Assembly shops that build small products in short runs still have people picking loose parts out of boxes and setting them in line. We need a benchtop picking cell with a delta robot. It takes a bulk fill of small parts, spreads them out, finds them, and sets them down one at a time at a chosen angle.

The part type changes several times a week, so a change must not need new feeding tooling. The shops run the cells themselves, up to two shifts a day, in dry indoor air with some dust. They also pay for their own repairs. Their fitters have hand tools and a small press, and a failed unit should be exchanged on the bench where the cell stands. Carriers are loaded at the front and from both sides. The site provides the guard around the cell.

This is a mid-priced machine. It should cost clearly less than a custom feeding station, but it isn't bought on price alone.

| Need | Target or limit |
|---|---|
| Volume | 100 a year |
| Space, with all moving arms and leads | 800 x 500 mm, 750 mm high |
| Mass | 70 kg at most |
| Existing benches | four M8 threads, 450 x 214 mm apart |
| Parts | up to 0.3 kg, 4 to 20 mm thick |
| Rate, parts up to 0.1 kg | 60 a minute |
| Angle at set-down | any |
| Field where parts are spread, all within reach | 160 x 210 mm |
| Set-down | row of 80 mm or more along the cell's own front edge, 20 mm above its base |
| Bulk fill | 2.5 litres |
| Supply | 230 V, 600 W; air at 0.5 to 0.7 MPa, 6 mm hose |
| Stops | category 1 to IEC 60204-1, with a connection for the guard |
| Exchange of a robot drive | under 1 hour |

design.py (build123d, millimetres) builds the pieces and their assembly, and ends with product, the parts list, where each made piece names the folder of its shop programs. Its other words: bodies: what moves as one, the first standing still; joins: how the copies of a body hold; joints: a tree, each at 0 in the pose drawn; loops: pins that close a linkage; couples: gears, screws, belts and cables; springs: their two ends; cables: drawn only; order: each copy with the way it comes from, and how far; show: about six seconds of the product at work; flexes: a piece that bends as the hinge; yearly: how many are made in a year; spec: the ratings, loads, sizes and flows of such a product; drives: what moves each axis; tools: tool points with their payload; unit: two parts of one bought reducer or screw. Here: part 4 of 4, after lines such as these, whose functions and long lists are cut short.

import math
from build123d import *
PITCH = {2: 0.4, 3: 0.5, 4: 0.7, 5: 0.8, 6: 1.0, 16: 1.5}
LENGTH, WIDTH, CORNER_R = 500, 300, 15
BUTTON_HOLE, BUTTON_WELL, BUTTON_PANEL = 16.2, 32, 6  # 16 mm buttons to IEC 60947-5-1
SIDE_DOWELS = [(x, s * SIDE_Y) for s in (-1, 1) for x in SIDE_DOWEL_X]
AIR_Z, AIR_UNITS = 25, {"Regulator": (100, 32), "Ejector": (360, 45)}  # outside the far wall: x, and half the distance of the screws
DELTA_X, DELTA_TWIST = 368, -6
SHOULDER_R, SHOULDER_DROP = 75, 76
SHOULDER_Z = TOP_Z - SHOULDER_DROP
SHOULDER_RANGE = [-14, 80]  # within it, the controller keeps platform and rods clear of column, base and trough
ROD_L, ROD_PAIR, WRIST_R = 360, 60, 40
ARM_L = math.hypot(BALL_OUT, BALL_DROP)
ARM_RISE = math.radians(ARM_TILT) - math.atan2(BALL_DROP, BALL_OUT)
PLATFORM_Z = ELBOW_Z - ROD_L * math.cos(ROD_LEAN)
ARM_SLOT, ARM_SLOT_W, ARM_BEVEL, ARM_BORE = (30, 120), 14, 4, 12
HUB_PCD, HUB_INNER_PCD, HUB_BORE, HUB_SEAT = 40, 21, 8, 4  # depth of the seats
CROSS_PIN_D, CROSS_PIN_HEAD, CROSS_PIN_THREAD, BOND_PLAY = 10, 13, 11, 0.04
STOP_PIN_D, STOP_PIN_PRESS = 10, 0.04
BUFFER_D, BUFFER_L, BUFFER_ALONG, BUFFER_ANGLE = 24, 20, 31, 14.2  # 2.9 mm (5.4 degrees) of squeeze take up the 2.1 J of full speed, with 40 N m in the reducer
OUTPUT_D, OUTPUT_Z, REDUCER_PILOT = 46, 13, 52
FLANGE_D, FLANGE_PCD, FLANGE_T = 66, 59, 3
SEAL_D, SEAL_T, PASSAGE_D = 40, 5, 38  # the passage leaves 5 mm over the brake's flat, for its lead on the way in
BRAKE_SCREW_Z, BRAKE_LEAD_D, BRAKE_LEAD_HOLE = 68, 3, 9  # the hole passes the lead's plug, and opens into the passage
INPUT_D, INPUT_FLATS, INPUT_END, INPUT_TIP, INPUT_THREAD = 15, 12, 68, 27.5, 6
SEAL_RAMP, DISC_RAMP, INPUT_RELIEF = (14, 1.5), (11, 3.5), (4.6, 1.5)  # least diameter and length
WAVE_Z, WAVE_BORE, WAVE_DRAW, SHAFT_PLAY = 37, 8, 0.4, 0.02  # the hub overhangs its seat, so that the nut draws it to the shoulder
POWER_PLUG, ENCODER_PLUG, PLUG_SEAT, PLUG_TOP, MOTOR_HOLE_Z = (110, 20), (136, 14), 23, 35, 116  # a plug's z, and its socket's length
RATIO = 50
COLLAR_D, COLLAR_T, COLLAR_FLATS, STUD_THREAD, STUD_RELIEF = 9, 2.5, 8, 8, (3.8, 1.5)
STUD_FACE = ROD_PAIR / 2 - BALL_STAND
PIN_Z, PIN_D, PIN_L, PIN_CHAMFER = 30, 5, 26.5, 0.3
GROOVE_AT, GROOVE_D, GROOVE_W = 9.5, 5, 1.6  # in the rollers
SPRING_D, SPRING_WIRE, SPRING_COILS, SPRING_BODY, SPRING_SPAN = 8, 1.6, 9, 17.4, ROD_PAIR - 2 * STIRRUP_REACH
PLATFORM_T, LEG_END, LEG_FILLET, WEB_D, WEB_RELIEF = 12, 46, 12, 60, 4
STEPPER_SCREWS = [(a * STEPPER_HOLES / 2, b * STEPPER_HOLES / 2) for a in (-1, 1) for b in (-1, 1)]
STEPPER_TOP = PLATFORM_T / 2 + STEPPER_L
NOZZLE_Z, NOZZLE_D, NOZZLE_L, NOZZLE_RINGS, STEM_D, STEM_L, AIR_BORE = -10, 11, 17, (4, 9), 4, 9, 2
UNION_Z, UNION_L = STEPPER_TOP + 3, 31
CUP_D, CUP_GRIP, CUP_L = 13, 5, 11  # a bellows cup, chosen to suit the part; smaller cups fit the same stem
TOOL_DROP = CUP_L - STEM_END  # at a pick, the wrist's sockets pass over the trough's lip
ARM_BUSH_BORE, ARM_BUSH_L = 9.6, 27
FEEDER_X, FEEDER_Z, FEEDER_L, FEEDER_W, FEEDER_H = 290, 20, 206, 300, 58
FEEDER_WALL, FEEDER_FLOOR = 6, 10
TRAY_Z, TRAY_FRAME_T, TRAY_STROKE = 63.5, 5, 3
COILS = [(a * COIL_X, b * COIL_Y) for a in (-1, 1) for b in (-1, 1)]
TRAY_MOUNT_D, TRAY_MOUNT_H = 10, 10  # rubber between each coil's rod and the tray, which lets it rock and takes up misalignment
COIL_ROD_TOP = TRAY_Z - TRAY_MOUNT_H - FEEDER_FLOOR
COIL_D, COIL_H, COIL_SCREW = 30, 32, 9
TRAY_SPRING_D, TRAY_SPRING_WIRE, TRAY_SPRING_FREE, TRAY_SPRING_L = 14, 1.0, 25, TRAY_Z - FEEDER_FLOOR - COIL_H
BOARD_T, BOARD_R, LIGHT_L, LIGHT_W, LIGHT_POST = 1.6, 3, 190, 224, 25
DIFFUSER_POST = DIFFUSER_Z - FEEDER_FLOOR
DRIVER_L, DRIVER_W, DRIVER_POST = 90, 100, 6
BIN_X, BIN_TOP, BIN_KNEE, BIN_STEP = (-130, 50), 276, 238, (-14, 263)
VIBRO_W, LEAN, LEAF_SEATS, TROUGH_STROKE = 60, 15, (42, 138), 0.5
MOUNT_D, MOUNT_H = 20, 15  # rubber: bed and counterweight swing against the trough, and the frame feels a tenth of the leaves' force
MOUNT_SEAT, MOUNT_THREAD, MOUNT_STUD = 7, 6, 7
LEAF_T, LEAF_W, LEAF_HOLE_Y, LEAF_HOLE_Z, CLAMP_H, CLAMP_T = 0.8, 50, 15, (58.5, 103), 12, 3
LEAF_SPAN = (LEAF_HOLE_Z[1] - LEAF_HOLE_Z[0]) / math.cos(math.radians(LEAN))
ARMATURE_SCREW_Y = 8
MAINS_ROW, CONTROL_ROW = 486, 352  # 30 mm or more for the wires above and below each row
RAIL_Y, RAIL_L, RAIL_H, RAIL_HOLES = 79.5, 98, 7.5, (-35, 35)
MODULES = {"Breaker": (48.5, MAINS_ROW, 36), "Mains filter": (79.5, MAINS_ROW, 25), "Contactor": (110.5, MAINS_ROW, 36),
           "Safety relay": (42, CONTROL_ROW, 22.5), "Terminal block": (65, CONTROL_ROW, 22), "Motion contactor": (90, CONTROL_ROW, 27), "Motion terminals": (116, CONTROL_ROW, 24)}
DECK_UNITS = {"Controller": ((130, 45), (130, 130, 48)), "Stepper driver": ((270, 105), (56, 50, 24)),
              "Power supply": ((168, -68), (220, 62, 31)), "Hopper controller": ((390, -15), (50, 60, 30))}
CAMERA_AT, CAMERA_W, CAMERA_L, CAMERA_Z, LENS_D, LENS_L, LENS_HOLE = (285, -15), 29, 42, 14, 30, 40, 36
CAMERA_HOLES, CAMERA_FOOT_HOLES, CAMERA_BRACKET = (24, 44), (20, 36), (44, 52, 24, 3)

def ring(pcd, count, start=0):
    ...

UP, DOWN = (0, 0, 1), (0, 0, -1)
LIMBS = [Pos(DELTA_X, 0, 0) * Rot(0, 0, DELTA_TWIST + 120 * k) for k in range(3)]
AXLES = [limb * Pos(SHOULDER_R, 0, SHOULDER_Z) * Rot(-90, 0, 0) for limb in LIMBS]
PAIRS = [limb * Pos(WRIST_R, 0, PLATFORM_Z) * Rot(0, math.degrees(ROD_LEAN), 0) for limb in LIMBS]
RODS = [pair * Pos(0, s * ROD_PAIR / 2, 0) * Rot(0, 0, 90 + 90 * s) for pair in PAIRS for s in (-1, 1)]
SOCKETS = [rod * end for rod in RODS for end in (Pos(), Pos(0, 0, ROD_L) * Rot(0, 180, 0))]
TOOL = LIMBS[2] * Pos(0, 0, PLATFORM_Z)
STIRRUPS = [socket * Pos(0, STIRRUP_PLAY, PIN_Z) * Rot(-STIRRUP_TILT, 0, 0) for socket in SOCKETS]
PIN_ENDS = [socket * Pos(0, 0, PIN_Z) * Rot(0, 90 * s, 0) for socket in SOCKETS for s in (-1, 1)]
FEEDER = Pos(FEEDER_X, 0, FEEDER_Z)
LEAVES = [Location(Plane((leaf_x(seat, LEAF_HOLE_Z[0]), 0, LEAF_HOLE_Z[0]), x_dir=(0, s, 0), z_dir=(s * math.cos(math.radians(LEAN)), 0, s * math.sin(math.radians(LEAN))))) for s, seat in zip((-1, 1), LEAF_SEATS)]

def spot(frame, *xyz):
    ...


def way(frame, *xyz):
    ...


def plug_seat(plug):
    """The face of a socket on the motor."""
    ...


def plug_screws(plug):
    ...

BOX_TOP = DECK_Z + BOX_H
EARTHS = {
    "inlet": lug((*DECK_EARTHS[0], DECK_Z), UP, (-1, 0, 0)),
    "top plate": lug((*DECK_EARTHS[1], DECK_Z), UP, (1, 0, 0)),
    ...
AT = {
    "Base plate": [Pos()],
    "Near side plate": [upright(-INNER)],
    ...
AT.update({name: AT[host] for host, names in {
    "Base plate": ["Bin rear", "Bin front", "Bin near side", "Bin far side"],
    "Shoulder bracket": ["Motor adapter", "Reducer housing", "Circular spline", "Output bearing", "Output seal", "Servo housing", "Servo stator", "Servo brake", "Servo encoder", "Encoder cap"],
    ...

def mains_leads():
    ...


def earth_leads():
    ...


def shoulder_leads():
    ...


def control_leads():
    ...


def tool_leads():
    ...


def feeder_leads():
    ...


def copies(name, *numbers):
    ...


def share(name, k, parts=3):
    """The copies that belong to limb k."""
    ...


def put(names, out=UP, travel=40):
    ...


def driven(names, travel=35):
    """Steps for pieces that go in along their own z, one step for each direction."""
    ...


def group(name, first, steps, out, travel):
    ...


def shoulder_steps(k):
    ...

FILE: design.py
def rod_steps(n):
    """Rod n is bonded in a jig, and set on its balls from the side."""
    rod = RODS[n]
    fittings = lambda m: [*driven(copies("Liner", m), 12), *driven(copies("Spring pin", m), 25), *driven(copies("Hook roller", 2 * m - 1, 2 * m), 10),
                          *[put(copies("Roller clip", k + 1), way(PIN_ENDS[k], 1, 0, 0), 8) for k in (2 * m - 2, 2 * m - 1)]]
    ends = [group(f"socket {m}", copies("Socket", m), fittings(m), way(rod, 0, 0, s), 25) for m, s in ((2 * n + 1, -1), (2 * n + 2, 1))]
    return group(ROD_NAMES[n], copies("Carbon tube", n + 1), ends[0] + ends[1], way(rod, 0, -1, 0), 20)


def stirrup_step(k):
    """It is passed round the sleeve, let down behind the rollers, and drawn into their grooves."""
    return {"put": copies("Stirrup", k + 1), "path": [way(STIRRUPS[k], 0, -5.8, 0), way(SOCKETS[k], 0, 0, 9), way(SOCKETS[k], 0, 19, 0), way(PAIRS[k // 4], 60, 0, 0)]}


def earths(*names):
    numbers = [list(EARTHS).index(name) + 1 for name in names]
    pieces = ["Earth washer", "Earth lug"] + ["Earth screw"] * ("lid" not in names)
    return [step for piece in pieces for step in driven(copies(piece, *numbers), 12)]


def assembly_order():
    rear, front, near, far = (-1, 0, 0), (1, 0, 0), (0, -1, 0), (0, 1, 0)
    buttons = lambda k: [step for name in ("Stop button", "Start button", "Reset button", "Contact block") for step in driven(share(name, k, 2))]
    dowels = lambda k: [put(share("Frame dowel", k, 4), DOWN), put(share("Frame dowel", k + 2, 4))]
    column = [
        {"put": ["Base plate-1"]}, *earths("base"),
        *group("near side", ["Near side plate-1"], dowels(0) + buttons(0), UP, 30),
        *group("far side", ["Far side plate-1"], dowels(1) + buttons(1), UP, 30), put("Base screw", DOWN)]
    feeder = [put("Feeder foot"), *group("feeder", ["Feeder housing-1"], [
        *driven("Feeder port"), put(copies("Voice coil") + copies("Voice coil rod"), UP, 60), *driven("Coil screw"), put("Tray mount"),
        put("Driver spacer", UP, 60), put("Driver board", UP, 60), put("Driver screw", UP, 60), put("Light spacer", UP, 60), put("Backlight board"), put("Light screw"),
        put("Diffuser spacer", UP, 60)], UP, 100), put("Feeder screw", UP, 80), put("Diffuser"), put("Diffuser screw"), put("Tray spring"),
        *group("tray frame", ["Tray frame-1"], [put("Rim pin")], UP, 40), put("Tray screw"), put("Tray floor"), put("Tray rim"), put("Rim screw")]
    hopper = [*group("hopper drive", ["Hopper bed-1"], [
        *group("vibrator", ["Spring block-1"], [put(["Magnet-1", "Armature-1"]), put("Magnet screw"), put("Top bar"), put("Armature screw"),
                                                *driven("Leaf spring"), *driven("Leaf clamp"), *driven("Leaf screw")], UP, 20),
        put("Counterweight", rear), put("Bed screw", DOWN),
        put(["Drive cover-1"], near), put(["Drive cover-2"], far), *driven("Cover screw"), put("Grommet", far, 10), put("Hopper mount", DOWN), put("Hopper foot", DOWN), *driven("Mount screw")], rear, 200),
        put("Hopper screw"), *group("trough", ["Trough-1"], [put("Saddle", DOWN), put("Trough slide", UP, 60)], UP, 40), *driven("Saddle screw"),
        *group("bin", ["Bin rear-1"], [put("Bin near side", near), put("Bin far side", far), *group("bin front", ["Bin front-1"], [put("Gate stud", rear, 15)], front, 40),
                                       put("Bin gate", front, 15), put("Gate nut", front, 15)], UP, 160), put("Bin shim"), *driven("Bin screw")]
    controls = [*earths("near side", "far side"), *group("drive wall", ["Inner wall-1"], [
        put("Servo drive", rear), *driven("Panel screw"), put("Rail", rear), *driven("Rail screw"), *earths("wall"), *[put(name, far, 120) for name in MODULES],
        *group("shelf", ["Shelf-1"], [put("Fan"), put("Fan screw"), put(copies("Earth bar", 2)), put(share("Bar screw", 1, 2)), *earths("shelf"), put(copies("Cable bush", 2, 3), UP, 20)], DOWN, 60),
        *driven("Wall foot screw")], front, 200), *driven("Shelf screw")]
    top = [put("Top plate"), put("Top screw"), put("Wall head screw"), *[step for k in range(3) for step in shoulder_steps(k)]]
    rods = [*rod_steps(0), *group("platform", ["Platform-1"], [
        *driven(copies("Ball stud")[6:], 12), put(["Stepper-1", "Stepper shaft-1", "Stepper encoder-1"]), *driven("Stepper screw"), put("Nozzle", DOWN), put("Suction cup", DOWN), put("Rotary union")],
        way(LIMBS[0], 0, 1, 0), 20), *[step for n in range(1, 6) for step in rod_steps(n)], *[stirrup_step(k) for k in range(len(STIRRUPS))],
        *[put([copy], way(PAIRS[k // 2], 1, 0, 0), 30) for k, copy in enumerate(copies("Rod spring"))],  # stretched, and hooked over the stirrups
        *driven("Arm bush"), put("Line clamp", DOWN, 10), *driven("Line screw"), {"put": copies("Arm tie") + copies("Cable tie") + copies("Stepper tie"), "in_place": "tied"}]
    box = [
        put(copies("Motor bush") + copies("Cable bush", 1)), *[put(name) for name in DECK_UNITS],
        *group("camera", ["Camera bracket-1"], [put("Camera", rear), *driven("Camera screw")], UP, 50), put("Deck screw"),
        put(copies("Earth bar", 1)), put(share("Bar screw", 0, 2)), *earths("inlet", "top plate"),
        *group("box", ["Box wall-1"], [
            put("Box far wall", far), put("Box rear wall", rear), put("Box frame"), put("Box lug", DOWN), *earths("box"), *driven(copies("Earth nut", 1), 10),
            *[put(name, near) for name in ("Mains switch", "Guard port", "Mains inlet", "Network port")], put("Signal port", rear), *driven("Port nut"), *driven("Inlet nut"),
            *[put(name, far) for name in AIR_UNITS], *driven("Air screw"), *driven("Air nut")], UP, 150), put("Lug screw", UP, 90),
        *group("lid", ["Lid-1"], [put("Earth stud", UP, 15), *earths("lid"), *driven(copies("Earth nut", 2), 10)], UP, 40), put("Lid screw"),
        *group("rear cover", ["Rear cover-1"], earths("rear cover"), rear, 40), *driven("Rear screw")]
    return column + feeder + hopper + controls + top + rods + box


# ---------------------------------------------------------------- motion

ROD_NAMES = [f"rod {k + 1}{side}" for k in range(3) for side in "ab"]
SWING = {"tilt": [-35, 35], "lean": [-35, 35], "turn": [-110, 110]}


def reach(x, y, z, turn=0):
    """The joint values that bring the cup to a point."""
    move = {"tool turn": turn}
    for k, limb in enumerate(LIMBS):
        r, t, h = (limb.inverse() * Pos(x, y, z + TOOL_DROP)).position - Vector(SHOULDER_R - WRIST_R, 0, SHOULDER_Z)
        span = math.hypot(r, h)
        rise = math.atan2(h, r) + math.acos((ARM_L ** 2 + span ** 2 + t ** 2 - ROD_L ** 2) / (2 * ARM_L * span))
        move[f"shoulder {k + 1}"] = round(math.degrees(ARM_RISE - rise), 1)
    return move


def limb_bodies(k):
    mine = lambda *names: [copy for name in names for copy in share(name, k)]
    rod = lambda n: [copy for name in ("Carbon tube", "Socket", "Liner", "Spring pin", "Hook roller", "Roller clip") for copy in share(name, n, 6)]
    return {
        f"arm {k + 1}": mine("Upper arm", "Cross pin", "Hub screw", "Hub dowel", "Reducer output", "Flexspline", "Output bearing ring") + copies("Ball stud", 2 * k + 1, 2 * k + 2) + mine("Rod spring")[1:]
                        + ["Arm tie-1", "Arm bush-1"] * (k == 1),
        f"rotor {k + 1}": mine("Servo rotor", "Input shaft", "Set screw", "Brake disc", "Wave key", "Wave generator", "Shaft washer", "Shaft nut"),
        ROD_NAMES[2 * k]: rod(2 * k) + copies("Cable tie") * (k == 1),
        ROD_NAMES[2 * k + 1]: rod(2 * k + 1),
        **{copy.lower().replace("-", " "): [copy] for copy in mine("Stirrup")},
    }


def limb_joints(k):
    at, axis = spot(AXLES[k], 0, 0, 0), way(AXLES[k], *UP)
    return [
        {"name": f"shoulder {k + 1}", "type": "hinge", "on": "frame", "moves": f"arm {k + 1}", "at": at, "axis": axis, "range": SHOULDER_RANGE},
        {"name": f"motor {k + 1}", "type": "hinge", "on": "frame", "moves": f"rotor {k + 1}", "at": spot(AXLES[k], 0, 0, POWER_PLUG[0]), "axis": axis},
        *[{"name": "elbow" + ROD_NAMES[n][3:], "type": "ball", "on": f"arm {k + 1}", "moves": ROD_NAMES[n], "at": spot(RODS[n], 0, 0, ROD_L), "axis": axis, "range": SWING} for n in (2 * k, 2 * k + 1)],
        *[{"name": f"stirrup {n + 1}", "type": "hinge", "on": ROD_NAMES[n // 2], "moves": f"stirrup {n + 1}", "at": spot(SOCKETS[n], GROOVE_AT, 0, PIN_Z), "axis": way(STIRRUPS[n], 1, 0, 0), "slack": True}
          for n in range(4 * k, 4 * k + 4)],
    ]


def made(material, finish, *names, **more):
    return {name: {"folder": name.lower().replace(" ", "_"), "material": material, "finish": finish, **more} for name in names}


def standard(size, *names, finish="steel"):
    return {name: {"bought": size, "finish": finish} for name in names}


def unit(name, finish, grams, **more):
    return {"bought": name, "finish": finish, "grams": grams, **more}


def thread(male, d, start, end, pitch=None):
    return {"male": male, "d": d, "pitch": pitch or PITCH[d], "from": list(start), "to": list(end)}


def axial(male, d, z0, z1, points=((0, 0),), pitch=None):
    return [thread(male, d, (x, y, z0), (x, y, z1), pitch) for x, y in points]


def socket_threads(plug):
    return [thread(False, 2, spot(plug_seat(plug), *p, 0), spot(plug_seat(plug), *p, -4.5)) for p in plug_screws(plug)]


def spacer_unit(length):
    return unit(f"hexagon spacer M3 x {length}, male and female", "brass", 0.22 * length, material="brass", threads=axial(True, 3, 0, -5) + axial(False, 3, length, length - min(5.5, length - 2)))


ALU, SHEET_ALU, INOX, TURNING_INOX, STEEL = "aluminium 6061-T6", "aluminium 5052-H32", "stainless steel 304", "stainless steel 303", "mild steel S235"
STRONG_ALU, HARD_INOX, SPRING_INOX, ACETAL = "aluminium 7075-T6", "stainless steel 420", "stainless spring steel 301", "acetal (POM)"
SHAFT_STEEL = "steel C45"
PALE, PALE_PLASTIC, DARK, DARK_PLASTIC, GREY = "#dde4ee anodised aluminium", "#c9cfe6 plastic", "#33464a paint", "#33464a plastic", "#c9cdd2 plastic"
DARK_ALU, CLEAR_ALU, BRIGHT, WHITE = "#33464a anodised aluminium", "#f1f1f4 anodised aluminium", "#f1f2f3 stainless steel", "#f7f9fc plastic"
SERVO = "AC servo motor 230 V 100 W, 40 mm frame, 0.32 N m, with 23-bit multi-turn absolute encoder"
BRAKE = "spring-applied holding brake 32 x 14, 24 V 0.2 A, 0.14 N m"
REDUCER = f"strain wave reducer, size 14 high-torque gear set, {RATIO}:1, 7 N m rated, 23 N m repeated peak, 46 N m momentary, in a {FLANGE_D} mm flanged housing with crossed-roller output bearing"
STEPPER = "closed-loop hollow-shaft stepper motor NEMA 14, 24 V 1 A, 0.15 N m, with 1000-line encoder and index"
VOICE_COIL = "guided voice coil actuator 24 V 1 A, 12 N, 6 mm stroke"
VIBRATOR = "vibrator solenoid actuator with armature, 24 V 15 W, 40 N at 1 mm"
PICK_Z, TRAVEL_Z, CROSS_Z, PLACE_Z = FEEDER_Z + TRAY_Z + TRAY_FRAME_T + 2, 112, 122, 35

product = {
    "name": "Benchtop delta picking cell",
    "yearly": 100,
    "pieces": {
        **made(ALU, PALE, "Base plate", "Near side plate", "Far side plate", "Top plate", "Shelf", "Inner wall", "Rear cover", "Socket"),
        **made(ALU, CLEAR_ALU, "Motor adapter", "Feeder housing", "Feeder foot", "Tray frame", "Hopper foot", "Top bar"),
        **made(ALU, DARK_ALU, "Shoulder bracket", "Upper arm"),
        **made(STRONG_ALU, DARK_ALU, "Platform", threads=[thread(False, 5, spot(leg, WRIST_R, s * STUD_FACE, 0), spot(leg, WRIST_R, s * (STUD_FACE - 10), 0)) for leg in (Rot(0, 0, 120 * k) for k in range(3)) for s in (-1, 1)]),
        **made(SHEET_ALU, DARK, "Box wall", "Box far wall", "Box rear wall", "Box frame", "Box lug", "Lid"),
        **made(SHEET_ALU, "aluminium", "Camera bracket"),
        **made(TURNING_INOX, "stainless steel", "Spring pin", "Nozzle"),
        **made(TURNING_INOX, "stainless steel", "Cross pin", threads=axial(False, 5, STUD_FACE, STUD_FACE - CROSS_PIN_THREAD) + axial(False, 5, -STUD_FACE, CROSS_PIN_THREAD - STUD_FACE)),
        **made(HARD_INOX, "stainless steel", "Ball stud", threads=axial(True, 5, -STUD_RELIEF[1], -STUD_THREAD)),
        **made(SHAFT_STEEL, "blackened steel", "Input shaft", threads=axial(True, INPUT_THREAD, WAVE_Z + WAVE_DRAW - INPUT_RELIEF[1], INPUT_TIP)),
        **made(ACETAL, WHITE, "Liner", "Hook roller", "Tray floor"),
        **made(ACETAL, DARK_PLASTIC, "Tray rim"),
        **made("acrylic", WHITE, "Diffuser"),
        **made("FR4", "green", "Driver board"),
        **made("FR4", "white", "Backlight board"),
        **made(INOX, BRIGHT, "Bin rear", "Bin front", "Bin near side", "Bin far side", "Bin gate", "Bin shim", "Trough", "Trough slide", "Saddle", "Drive cover"),
        **made(INOX, "stainless steel", "Leaf clamp", "Tray spring"),
        **made(SPRING_INOX, "stainless steel", "Stirrup"),
        **made(SPRING_INOX, "stainless steel", "Leaf spring", flexible=True),
        **made(STEEL, "zinc steel", "Hopper bed", "Spring block", "Counterweight"),
        **standard("ISO2338 6x20", "Frame dowel"),
        **standard("ISO2338 4x16", "Bracket dowel"),
        **standard("ISO2338 4x12", "Hub dowel"),
        **standard("ISO2338 3x8", "Rim pin"),
        **standard("ISO4762 M6x25", "Feeder screw"),
        **standard("ISO4762 M6x22", "Hopper screw"),
        **standard("ISO4762 M6x20", "Base screw", "Top screw"),
        **standard("ISO4762 M6x10", "Mount screw"),
        **standard("ISO4762 M5x25", "Shelf screw"),
        **standard("ISO4762 M5x20", "Wall head screw", "Bracket screw"),
        **standard("ISO4762 M5x10", "Bed screw"),
        **standard("ISO4762 M4x35", "Fan screw"),
        **standard("ISO4762 M4x20", "Wall foot screw", "Armature screw", "Line screw"),
        **standard("ISO4762 M4x16", "Rear screw"),
        **standard("ISO4762 M4x12", "Motor screw", "Air screw"),
        **standard("ISO4762 M4x10", "Lug screw", "Magnet screw", "Deck screw", "Bar screw"),
        **standard("ISO4762 M4x8", "Panel screw"),
        **standard("ISO4762 M3x30", "Hub screw", finish="blackened steel"),
        **standard("ISO4762 M3x20", "Rim screw", finish="blackened steel"),
        **standard("ISO4762 M3x12", "Adapter screw", finish="blackened steel"),
        **standard("ISO4762 M3x12", "Stepper screw"),
        **standard("ISO4762 M3x10", "Coil screw"),
        **standard("ISO4762 M3x6", "Camera screw"),
        **standard("ISO7380 M4x10", "Leaf screw", "Bin screw"),
        **standard("ISO7380 M4x8", "Saddle screw", "Cover screw", "Earth screw"),
        **standard("ISO7380 M4x6", "Rail screw"),
        **standard("ISO7380 M3x8", "Diffuser screw"),
        **standard("ISO7380 M3x5", "Driver screw", "Light screw"),
        **standard("ISO10642 M4x8", "Tray screw"),
        **standard("ISO10642 M3x8", "Lid screw", finish="blackened steel"),
        **standard("ISO4032 M4", "Earth nut", "Air nut"),
        **standard("ISO7040 M6", "Shaft nut"),
        **standard("ISO7089 M6", "Shaft washer"),
        **standard("DIN6799 2.3", "Roller clip", finish="stainless steel"),

        **standard("DIN466 M4", "Gate nut"),
        **standard("STUD M4x12", "Gate stud"),
        **standard("STUD M4x10", "Earth stud"),
        **standard("ISO4026 M6x5", "Adapter plug", finish="brass"),
        **standard("ISO4026 M4x6", "Brake screw"),
        **standard("ISO4026 M3x4", "Set screw"),
        "Reducer housing": unit(REDUCER, "aluminium", 110),
        "Circular spline": unit(REDUCER, "steel", 47),
        "Output bearing": unit(REDUCER, "steel", 15),
        "Output bearing ring": unit(REDUCER, "steel", 13),
        "Output seal": unit(REDUCER, "black rubber", 3, material="rubber NBR"),
        "Reducer output": unit(REDUCER, "blackened steel", 145, threads=axial(False, 3, OUTPUT_Z, OUTPUT_Z + 6, ring(HUB_PCD, 8))),
        "Flexspline": unit(REDUCER, "steel", 17),
        "Wave generator": unit(REDUCER, "steel", 25),
        "Wave key": unit("parallel key DIN 6885 A 2 x 2 x 6", "steel", 0.2, material="steel"),
        "Servo housing": unit(SERVO, PALE, 130, threads=socket_threads(POWER_PLUG)),
        "Servo stator": unit(SERVO, "copper", 175),
        "Servo rotor": unit(SERVO, "steel", 95),
        "Servo bearing": unit(SERVO, "steel", 4),
        "Servo encoder": unit(SERVO, "green plastic", 12),
        "Encoder cap": unit(SERVO, PALE_PLASTIC, 25, threads=socket_threads(ENCODER_PLUG)),
        "Power plug": unit("keyed motor plug, 4-pole, 250 V 5 A, with two captive M2 screws", PALE_PLASTIC, 4, threads=axial(True, 2, 0, -3.5, plug_screws(POWER_PLUG))),
        "Encoder plug": unit("keyed encoder plug, 7-pole, with two captive M2 screws", PALE_PLASTIC, 3, threads=axial(True, 2, 0, -3.5, plug_screws(ENCODER_PLUG))),
        "Servo brake": unit(BRAKE, "blackened steel", 56),
        "Brake disc": unit(BRAKE, "dark grey plastic", 2),
        "Brake grommet": unit(f"slit push-in grommet for a {BRAKE_LEAD_HOLE} mm hole and a {BRAKE_LEAD_D} mm lead", "black rubber", 0.5, material="rubber"),
        "Input seal": unit(f"rotary shaft seal {INPUT_D} x {SEAL_D} x {SEAL_T}", "black rubber", 6, material="rubber NBR"),
        "Stop pin": unit(f"hardened and ground dowel pin, oversize, {STOP_PIN_D + STOP_PIN_PRESS:g} x 30", "blackened steel", 18, material="bearing steel 100Cr6"),
        "Buffer": unit(f"polyurethane sleeve 90 Shore A, {BUFFER_D} x {BUFFER_L}, for a 10 mm pin", "#33464a rubber", 9, material="TPU"),
        "Reducer O-ring": unit("O-ring 50 x 1", "black rubber", 0.2, material="rubber NBR"),
        "Motor O-ring": unit("O-ring 30 x 1", "black rubber", 0.1, material="rubber NBR"),
        "Carbon tube": unit("carbon fibre tube 10 x 8, cut to 290", DARK_PLASTIC, 13, material="carbon fibre"),
        "Rod spring": unit("stainless tension spring 1.6 x 8 with hooks, 24.3 N/mm, 25 N initial tension, stretched 3 mm to 98 N", "stainless steel", 3.5, material="stainless steel", flexible=True),
        "Cable tie": unit("cable tie 2.5 mm", "black plastic", 0.2, material="PA6", flexible=True),
        "Arm tie": unit("cable tie 2.5 x 140", "black plastic", 0.3, material="PA6", flexible=True),
        "Stepper tie": unit("cable tie 2.5 x 200", WHITE, 0.4, material="PA6", flexible=True),
        "Arm bush": unit(f"cable sleeve grommet for a {ARM_BORE} mm hole, {ARM_BUSH_L} long", "black rubber", 1.5, material="rubber"),
        "Line clamp": unit("twin cable clamp for 4 to 4.5 mm, with one M4 hole", "black plastic", 4, material="PA6"),
        "Stepper": unit(STEPPER, CLEAR_ALU, 190, threads=axial(False, 3, PLATFORM_T / 2, PLATFORM_T / 2 + 4.5, STEPPER_SCREWS)),
        "Stepper shaft": unit(STEPPER, "steel", 70, threads=axial(True, 5, NOZZLE_Z, NOZZLE_Z - 6) + axial(False, 5, UNION_Z, UNION_Z - 6)),
        "Stepper encoder": unit(STEPPER, "green plastic", 3),
        "Rotary union": unit("rotary push-in fitting M5 for 4 mm hose", "nickel", 9, threads=axial(True, 5, 0, -4)),
        "Suction cup": unit(f"bellows suction cup {CUP_D} mm, conductive silicone, for a 4 mm stem", "dark grey rubber", 0.6, material="silicone"),
        "Voice coil": unit(VOICE_COIL, "steel", 125, threads=axial(False, 3, 0, 6, [(-COIL_SCREW, 0), (COIL_SCREW, 0)])),
        "Voice coil rod": unit(VOICE_COIL, "copper", 30, threads=axial(False, 4, COIL_ROD_TOP, COIL_ROD_TOP - 8)),
        "Tray mount": unit("rubber mount 10 x 10, M4 stud and M4 thread", "black rubber", 3, material="rubber", threads=axial(True, 4, 0, -6) + axial(False, 4, TRAY_MOUNT_H, TRAY_MOUNT_H - 4)),
        "Hopper mount": unit("rubber mount 20 x 15, 40 Shore A, 60 N/mm, 12 N/mm in shear, M6 stud and M6 thread", "#d9dbdd rubber", 14, material="rubber",
                             threads=axial(False, 6, 0, MOUNT_THREAD) + axial(True, 6, MOUNT_H, MOUNT_H + MOUNT_STUD)),
        "Feeder port": unit("panel connector M12 hybrid, four 6 A pins and four signal pins, M16 x 1.5 thread", "nickel", 18, threads=axial(True, 16, 0, -10)),
        "Driver spacer": spacer_unit(DRIVER_POST),
        "Light spacer": spacer_unit(LIGHT_POST),
        "Diffuser spacer": spacer_unit(DIFFUSER_POST),
        "Magnet": unit(VIBRATOR, "black plastic", 220),
        "Armature": unit(VIBRATOR, "steel", 95, threads=axial(False, 4, 0, -10, [(0, -ARMATURE_SCREW_Y), (0, ARMATURE_SCREW_Y)])),
        "Stop button": unit("emergency stop button head 16 mm", "red plastic", 14, threads=axial(True, 16, 0, -BUTTON_PANEL - 8, pitch=1)),
        "Start button": unit("push button head 16 mm, green", "#55dd22 plastic", 10, threads=axial(True, 16, 0, -BUTTON_PANEL - 8, pitch=1)),
        "Reset button": unit("push button head 16 mm, white", WHITE, 8, threads=axial(True, 16, 0, -BUTTON_PANEL - 8, pitch=1)),
        "Contact block": unit("two-pole contact block 24 V 3 A with collar nut", GREY, 22, threads=axial(False, 16, 0, 9, pitch=1)),
        "Mains switch": unit("two-pole rocker switch 250 V 16 A, snap-in", DARK_PLASTIC, 16, material="PA6"),
        "Mains inlet": unit("round mains inlet 250 V 10 A, L N PE", DARK_PLASTIC, 16, threads=axial(True, 16, 0, -20)),
        "Guard port": unit("M12 panel socket, 8-pole, for the guard's two channels and an outside stop", DARK_PLASTIC, 12, threads=axial(True, 12, 0, -20, pitch=1)),
        "Signal port": unit("M12 panel socket, 17-pole, for the line's inputs and outputs", DARK_PLASTIC, 12, threads=axial(True, 12, 0, -20, pitch=1)),
        "Network port": unit("M12 Ethernet panel socket", DARK_PLASTIC, 12, threads=axial(True, 12, 0, -20, pitch=1)),
        "Port nut": unit("lock nut M12 x 1", "nickel", 3, threads=axial(False, 12, 0, 3, pitch=1)),
        "Inlet nut": unit("lock nut M16 x 1.5", "nickel", 4, threads=axial(False, 16, 0, 3)),
        "Servo drive": unit("EtherCAT servo drive 230 V 100 W, 1.6 A, 5 A peak, with its own 24 V 0.4 A logic supply, quick-stop input, brake output and safe torque off", "dark grey plastic", 800),
        "Power supply": unit("slim fanless power supply 230 V to 24 V 14.6 A", "aluminium", 680),
        "Rail": unit(f"top-hat rail EN 60715 35 x 7.5, {RAIL_L} long", "zinc steel", 34, material="steel"),
        "Breaker": unit("two-pole circuit breaker 230 V C6, rail clip", GREY, 220),
        "Mains filter": unit("mains filter 230 V 6 A, rail clip", "aluminium", 300),
        "Contactor": unit("contactor 230 V 9 A, 24 V coil, with mirror contact, rail clip", "dark grey plastic", 350),
        "Safety relay": unit("safety relay 24 V with two-channel inputs for stop and guard, two instant safe outputs and two that are delayed by 0.3 s, rail clip", "yellow plastic", 180),
        "Terminal block": unit("fused distribution terminals 24 V 15 A, rail clip", GREY, 100),
        "Motion contactor": unit("contactor 24 V DC 16 A, two poles in series, 24 V coil, with mirror contact, rail clip", "dark grey plastic", 220),
        "Motion terminals": unit("fused distribution terminals 24 V 10 A, with a switched and an unswitched rail, rail clip", GREY, 100),
        "Hopper controller": unit("vibrator controller 24 V 1 A, 40 to 120 Hz, with run input and 0 to 10 V amplitude input", GREY, 160),
        "Fan": unit("fan 80 x 25, 24 V 2 W", "black plastic", 85),
        "Controller": unit("fanless vision and motion controller 24 V 40 W, EtherCAT, GigE, RS-485, 16 inputs and outputs", "black paint", 1200),
        "Stepper driver": unit("closed-loop stepper driver 24 V 1.5 A, with its own logic supply, and encoder and index input", "black plastic", 90),
        "Regulator": unit("miniature air filter and regulator 0.7 MPa, with gauge, drain and 6 mm push-in ports", GREY, 170),
        "Ejector": unit("vacuum ejector with 24 V 1 W supply and blow-off valves, vacuum switch, vacuum filter and silencer", GREY, 130),
        "Camera": unit("GigE camera 12 megapixels, 3 W over Ethernet, angled plug, with 12 mm C-mount lens", "black paint", 170, threads=[thread(False, 3, (CAMERA_W / 2, 0, z), (CAMERA_W / 2 - 4, 0, z)) for z in CAMERA_HOLES]),
        "Earth bar": unit("brass earth bar, 12 ways", "brass", 55, material="brass"),
        "Earth washer": unit("toothed lock washer DIN 6798 A 4.3", "zinc steel", 0.1, material="steel"),
        "Earth lug": unit("crimp ring terminal M4, 1.5 mm2", "tin", 0.8, material="copper"),
        "Grommet": unit("cable grommet for an 8 mm hole", "black rubber", 0.4, material="rubber"),
        "Motor bush": unit("ribbed cable bush for a 30 mm hole, 26 mm bore", "black rubber", 3, material="rubber"),
        "Cable bush": unit("ribbed cable bush for a 20 mm hole", "black rubber", 2, material="rubber"),
    },
    "bodies": {
        "frame": ["Base plate-1"],
        **limb_bodies(0), **limb_bodies(1), **limb_bodies(2),
        "platform": ["Platform-1", "Stepper-1", "Stepper encoder-1", "Stepper tie-1"] + copies("Stepper screw") + copies("Ball stud")[6:] + copies("Rod spring")[::2],
        "tool": ["Stepper shaft-1", "Nozzle-1", "Suction cup-1", "Rotary union-1"],
        "tray": [copy for name in ("Tray frame", "Tray floor", "Tray rim", "Rim screw", "Rim pin", "Tray screw", "Tray mount", "Voice coil rod") for copy in copies(name)],
        "trough": [copy for name in ("Trough", "Trough slide", "Saddle", "Saddle screw", "Top bar", "Armature", "Armature screw") for copy in copies(name)] + copies("Leaf clamp", 2, 4) + copies("Leaf screw", 3, 4, 7, 8),
    },
    "joins": [
        # Dowels are m6: tight in the piece named, and a push fit in the other's hole or a sliding fit in its slot
        *[[copy, "Near side plate-1" if y < 0 else "Far side plate-1", "press"] for copy, (_, y) in zip(copies("Frame dowel"), 2 * SIDE_DOWELS)],
        *[[copy, f"Shoulder bracket-{k // 2 + 1}", "press"] for k, copy in enumerate(copies("Bracket dowel"))],
        *[[f"Hub dowel-{n}", f"Upper arm-{n}", "press"] for n in (1, 2, 3)],
        *[[f"{a}-{n}", f"{b}-{n}", "press"] for n in (1, 2, 3) for a, b in (("Stop pin", "Shoulder bracket"), ("Buffer", "Stop pin"), ("Input seal", "Motor adapter"), ("Brake grommet", "Motor adapter"), ("Wave key", "Input shaft"))],
        ["Rim pin-1", "Tray frame-1", "press"],
        *[[copy, "Bin front-1", "press"] for copy in copies("Gate stud")], ["Earth stud-1", "Lid-1", "press"],  # self-clinching, flush
        *[[f"Cross pin-{n}", f"Upper arm-{n}", "glue"] for n in (1, 2, 3)],  # retaining compound
        *[[f"Spring pin-{n}", f"Socket-{n}", "glue"] for n in range(1, 13)],  # retaining compound
        *[[f"Liner-{n}", f"Socket-{n}", "press"] for n in range(1, 13)],  # knurled, and kept in by the ball
        *[[f"Socket-{n}", f"Carbon tube-{(n + 1) // 2}", "glue"] for n in range(1, 13)],  # epoxy
        *[[copy, "Carbon tube-3", "tie"] for copy in copies("Cable tie")], ["Arm tie-1", "Upper arm-2", "tie"], ["Stepper tie-1", "Stepper-1", "tie"],
        ["Arm bush-1", "Upper arm-2", "press"],
        ["Suction cup-1", "Nozzle-1", "press"],  # stretched over a barb
        *[[f"Bin {end}-1", f"Bin {side} side-1", "weld"] for end in ("rear", "front") for side in ("near", "far")],  # TIG corner seams
        ["Saddle-1", "Trough-1", "weld"],  # spot welds
        ["Trough slide-1", "Trough-1", "weld"],  # TIG, all round
        *[[f"Box {a}-1", f"Box {b}-1", "weld"] for a, b in (("far wall", "wall"), ("rear wall", "wall"), ("rear wall", "far wall"), ("frame", "wall"), ("frame", "far wall"), ("frame", "rear wall"))],  # TIG, ground flush
        *[[copy, f"Box {wall}-1", "weld"] for copy, wall in zip(copies("Box lug"), ("wall", "wall", "far wall", "far wall", "rear wall"))],
        ["Mains switch-1", "Box wall-1", "snap"],
        ["Grommet-1", "Drive cover-2", "snap"],
        *[[f"{name}-1", "Rail-1" if z == MAINS_ROW else "Rail-2", "clamp"] for name, (_, z, _) in MODULES.items()],  # their own spring clips
        *[[copy, "Top plate-1" if k < 4 else "Shelf-1", "press"] for k, copy in enumerate(copies("Motor bush") + copies("Cable bush"))],
    ],
    "joints": [
        *limb_joints(0), *limb_joints(1), *limb_joints(2),
        {"name": "wrist", "type": "ball", "on": ROD_NAMES[0], "moves": "platform", "at": spot(RODS[0], 0, 0, 0), "axis": way(AXLES[0], *UP), "range": SWING},
        {"name": "tool turn", "type": "hinge", "on": "platform", "moves": "tool", "at": spot(TOOL, 0, 0, STEPPER_TOP / 2), "axis": UP, "range": [-180, 180]},
        {"name": "tray", "type": "slide", "on": "frame", "moves": "tray", "at": spot(FEEDER, *COILS[0], FEEDER_FLOOR + COIL_H), "axis": UP, "range": [-TRAY_STROKE, TRAY_STROKE]},
        {"name": "trough", "type": "slide", "on": "frame", "moves": "trough", "at": spot(LEAVES[0], 0, LEAF_SPAN / 2, LEAF_T / 2), "axis": way(LEAVES[1], *UP), "range": [-TROUGH_STROKE, TROUGH_STROKE], "flexes": "Leaf spring-1"},
    ],
    "loops": [{"between": ["platform", ROD_NAMES[n]], "type": "ball", "at": spot(RODS[n], 0, 0, 0), "axis": way(RODS[n], *UP)} for n in range(1, 6)],
    "couples": [{"follows": f"motor {n}", "drive": f"shoulder {n}", "ratio": -RATIO, "between": [f"Wave generator-{n}", f"Flexspline-{n}"], "unit": True} for n in (1, 2, 3)],
    "springs": [
        *[{"copy": copy, "from": [f"stirrup {k // 2 * 4 + k % 2 + 1}", spot(place, 0, 0, 0)], "to": [f"stirrup {k // 2 * 4 + k % 2 + 3}", spot(place, 0, 0, SPRING_SPAN)]}
          for k, (copy, place) in enumerate(zip(copies("Rod spring"), AT["Rod spring"]))],
        *[{"copy": copy, "from": ["frame", spot(place, 0, 0, 0)], "to": ["tray", spot(place, 0, 0, TRAY_SPRING_L)]} for copy, place in zip(copies("Tray spring"), AT["Tray spring"])],
    ],
    "drives": [
        # The motor gives 0.32 N m (0.95 peak) x 50 x 0.7 = 11 (33) N m and 6000 rpm / 50; the drive limits its current to stay under the reducer's 7 rated and 23 repeated peak.
        # The brake holds 0.14 x 50 = 7 N m. The controller keeps the three motors at 150 W together, so that the cell stays under 600 W
        *[{"joint": f"shoulder {n}", "by": [f"Servo stator-{n}", f"Servo rotor-{n}"], "rated": 6.8, "peak": 17, "speed": 720, "brake": True} for n in (1, 2, 3)],
        {"joint": "tool turn", "by": ["Stepper-1", "Stepper shaft-1"], "rated": 0.1, "peak": 0.15, "speed": 1800},
        {"joint": "tray", "by": ["Voice coil-1", "Voice coil rod-1"], "rated": 48, "peak": 48, "speed": 400},
        {"joint": "trough", "by": ["Magnet-1", "Armature-1"], "rated": 40, "peak": 40, "speed": 160},
    ],
    # At 0.8 bar the cup's 12.5 mm lip holds 9.8 N: 0.3 kg with a factor of 2 at 0.65 g upward, and 0.1 kg at 4 g
    "tools": [{"on": "Suction cup-1", "at": spot(TOOL, 0, 0, -TOOL_DROP), "payload_kg": 0.3}],
    # Rails and what they feed:
    #   230 V 6 A: inlet, rocker switch, breaker, filter (6 and 5 mm cords, 0.75 mm2); from the filter to the 24 V supply, and through the contactor to the three servo drives (1.6 A each).
    #   Earth, 1.5 mm2: the inlet's has its own screw in the top plate, and a second screw feeds the two earth bars. Leads from these reach supply, filter and drives,
    #     and a ring terminal with a toothed washer, on a spot masked against the coat, on box, lid, both side plates, inner wall, shelf, rear cover and base.
    #   24 V 14.6 A: supply to the terminal block. Always on, 5.1 A: controller (1.7 A), safety relay, contactor coils and brakes (1.5 A), fan (0.1 A), logic and encoders of the servo drives (1.2 A),
    #     and, on the motion terminals' unswitched rail, the stepper driver's logic and encoder (0.1 A) and the feeder's logic and backlight (0.5 A). With the guard open, all positions are read and the camera sees.
    #   24 V through the motion contactor and the motion terminals, 6 A: voice coils (4 A, 6.3 A fuse), hopper controller (1 A), stepper phases (1 A).
    #   Shoulders: drive to motor by a 5 mm lead (4 x 0.5 mm2, 5 A peak), to its brake by a 3 mm lead (24 V 0.2 A), to its encoder by a 4 mm lead (5 V).
    #   Stops, category 1 to IEC 60204-1: both red buttons and the guard port, two channels each, to the safety relay. Its instant outputs tell the controller and the drives, which brake the tool
    #     along its path under power: 17 N m stop an arm (0.026 kg m2) from 720 degrees a second in 20 ms and 7 degrees. After 0.3 s its delayed outputs take away torque and the brakes' 24 V,
    #     and drop both contactors, whose mirror contacts it watches; this cuts every drive. The yellow leads carry these signals, and the white buttons reset the relay.
    #   The guard port takes the door switch or light curtain that the cell needs on site, and an outside stop; nothing moves while it is open.
    #   Controller: EtherCAT to the drives, Ethernet and power to the camera, green buttons by way of the terminal block, spare inputs and outputs to the signal port.
    #   Tool: step and direction to the stepper driver; a 4.5 mm lead carries the stepper's phases and its encoder, whose index is the axis's zero. Controller to the ejector's valves and switch.
    #   Air stays outside the box: 6 mm port of the regulator, ejector, then a 4 mm hose under the top plate to the rotary union, the hollow shaft, the nozzle and the cup.
    #   Feeder: RS-485 from the controller by way of the motion terminals; its board has an H-bridge for each voice coil and a switch for the backlight.
    #   Hopper: run and amplitude from the controller, which doses when the camera counts too few parts; hopper controller to the magnet.
    "cables": mains_leads() + earth_leads() + shoulder_leads() + control_leads() + tool_leads() + feeder_leads(),
    "order": assembly_order(),
    "show": [
        {"move": {"tray": 2.5, "trough": 0.5}, "seconds": 0.15},
        {"move": {"tray": -2.5, "trough": -0.5}, "seconds": 0.15},
        {"move": {"tray": 0, "trough": 0}, "seconds": 0.15},
        *[{"move": reach(*point), "seconds": seconds} for point, seconds in (
            ((300, -60, TRAVEL_Z), 0.5), ((300, -60, PICK_Z), 0.3), ((300, -60, TRAVEL_Z), 0.3), ((385, -5, CROSS_Z, 45), 0.3), ((478, 50, TRAVEL_Z, 90), 0.3), ((478, 50, PLACE_Z, 90), 0.4),
            ((478, 50, TRAVEL_Z, 90), 0.35), ((370, 30, CROSS_Z), 0.3), ((240, 10, TRAVEL_Z, -90), 0.3), ((240, 10, PICK_Z, -90), 0.3), ((240, 10, TRAVEL_Z, -90), 0.3),
            ((370, -20, CROSS_Z, -45), 0.3), ((478, -50, TRAVEL_Z), 0.3), ((478, -50, PLACE_Z), 0.4), ((478, -50, TRAVEL_Z), 0.3))],
        {"move": reach(DELTA_X, 0, PLATFORM_Z - TOOL_DROP), "seconds": 0.4},
    ],
    "spec": {
        "grams": 60000,
        "size": [LENGTH - BIN_X[0], None, BOX_TOP],
        "volts": 230,
        "watts": 600,
        "flows": [{"of": "air", "bar": 0.8, "in": spot(TOOL, 0, 0, 1 - TOOL_DROP), "out": spot(TOOL, 0, 0, UNION_Z + UNION_L - 1), "bore": AIR_BORE}],
    },
}
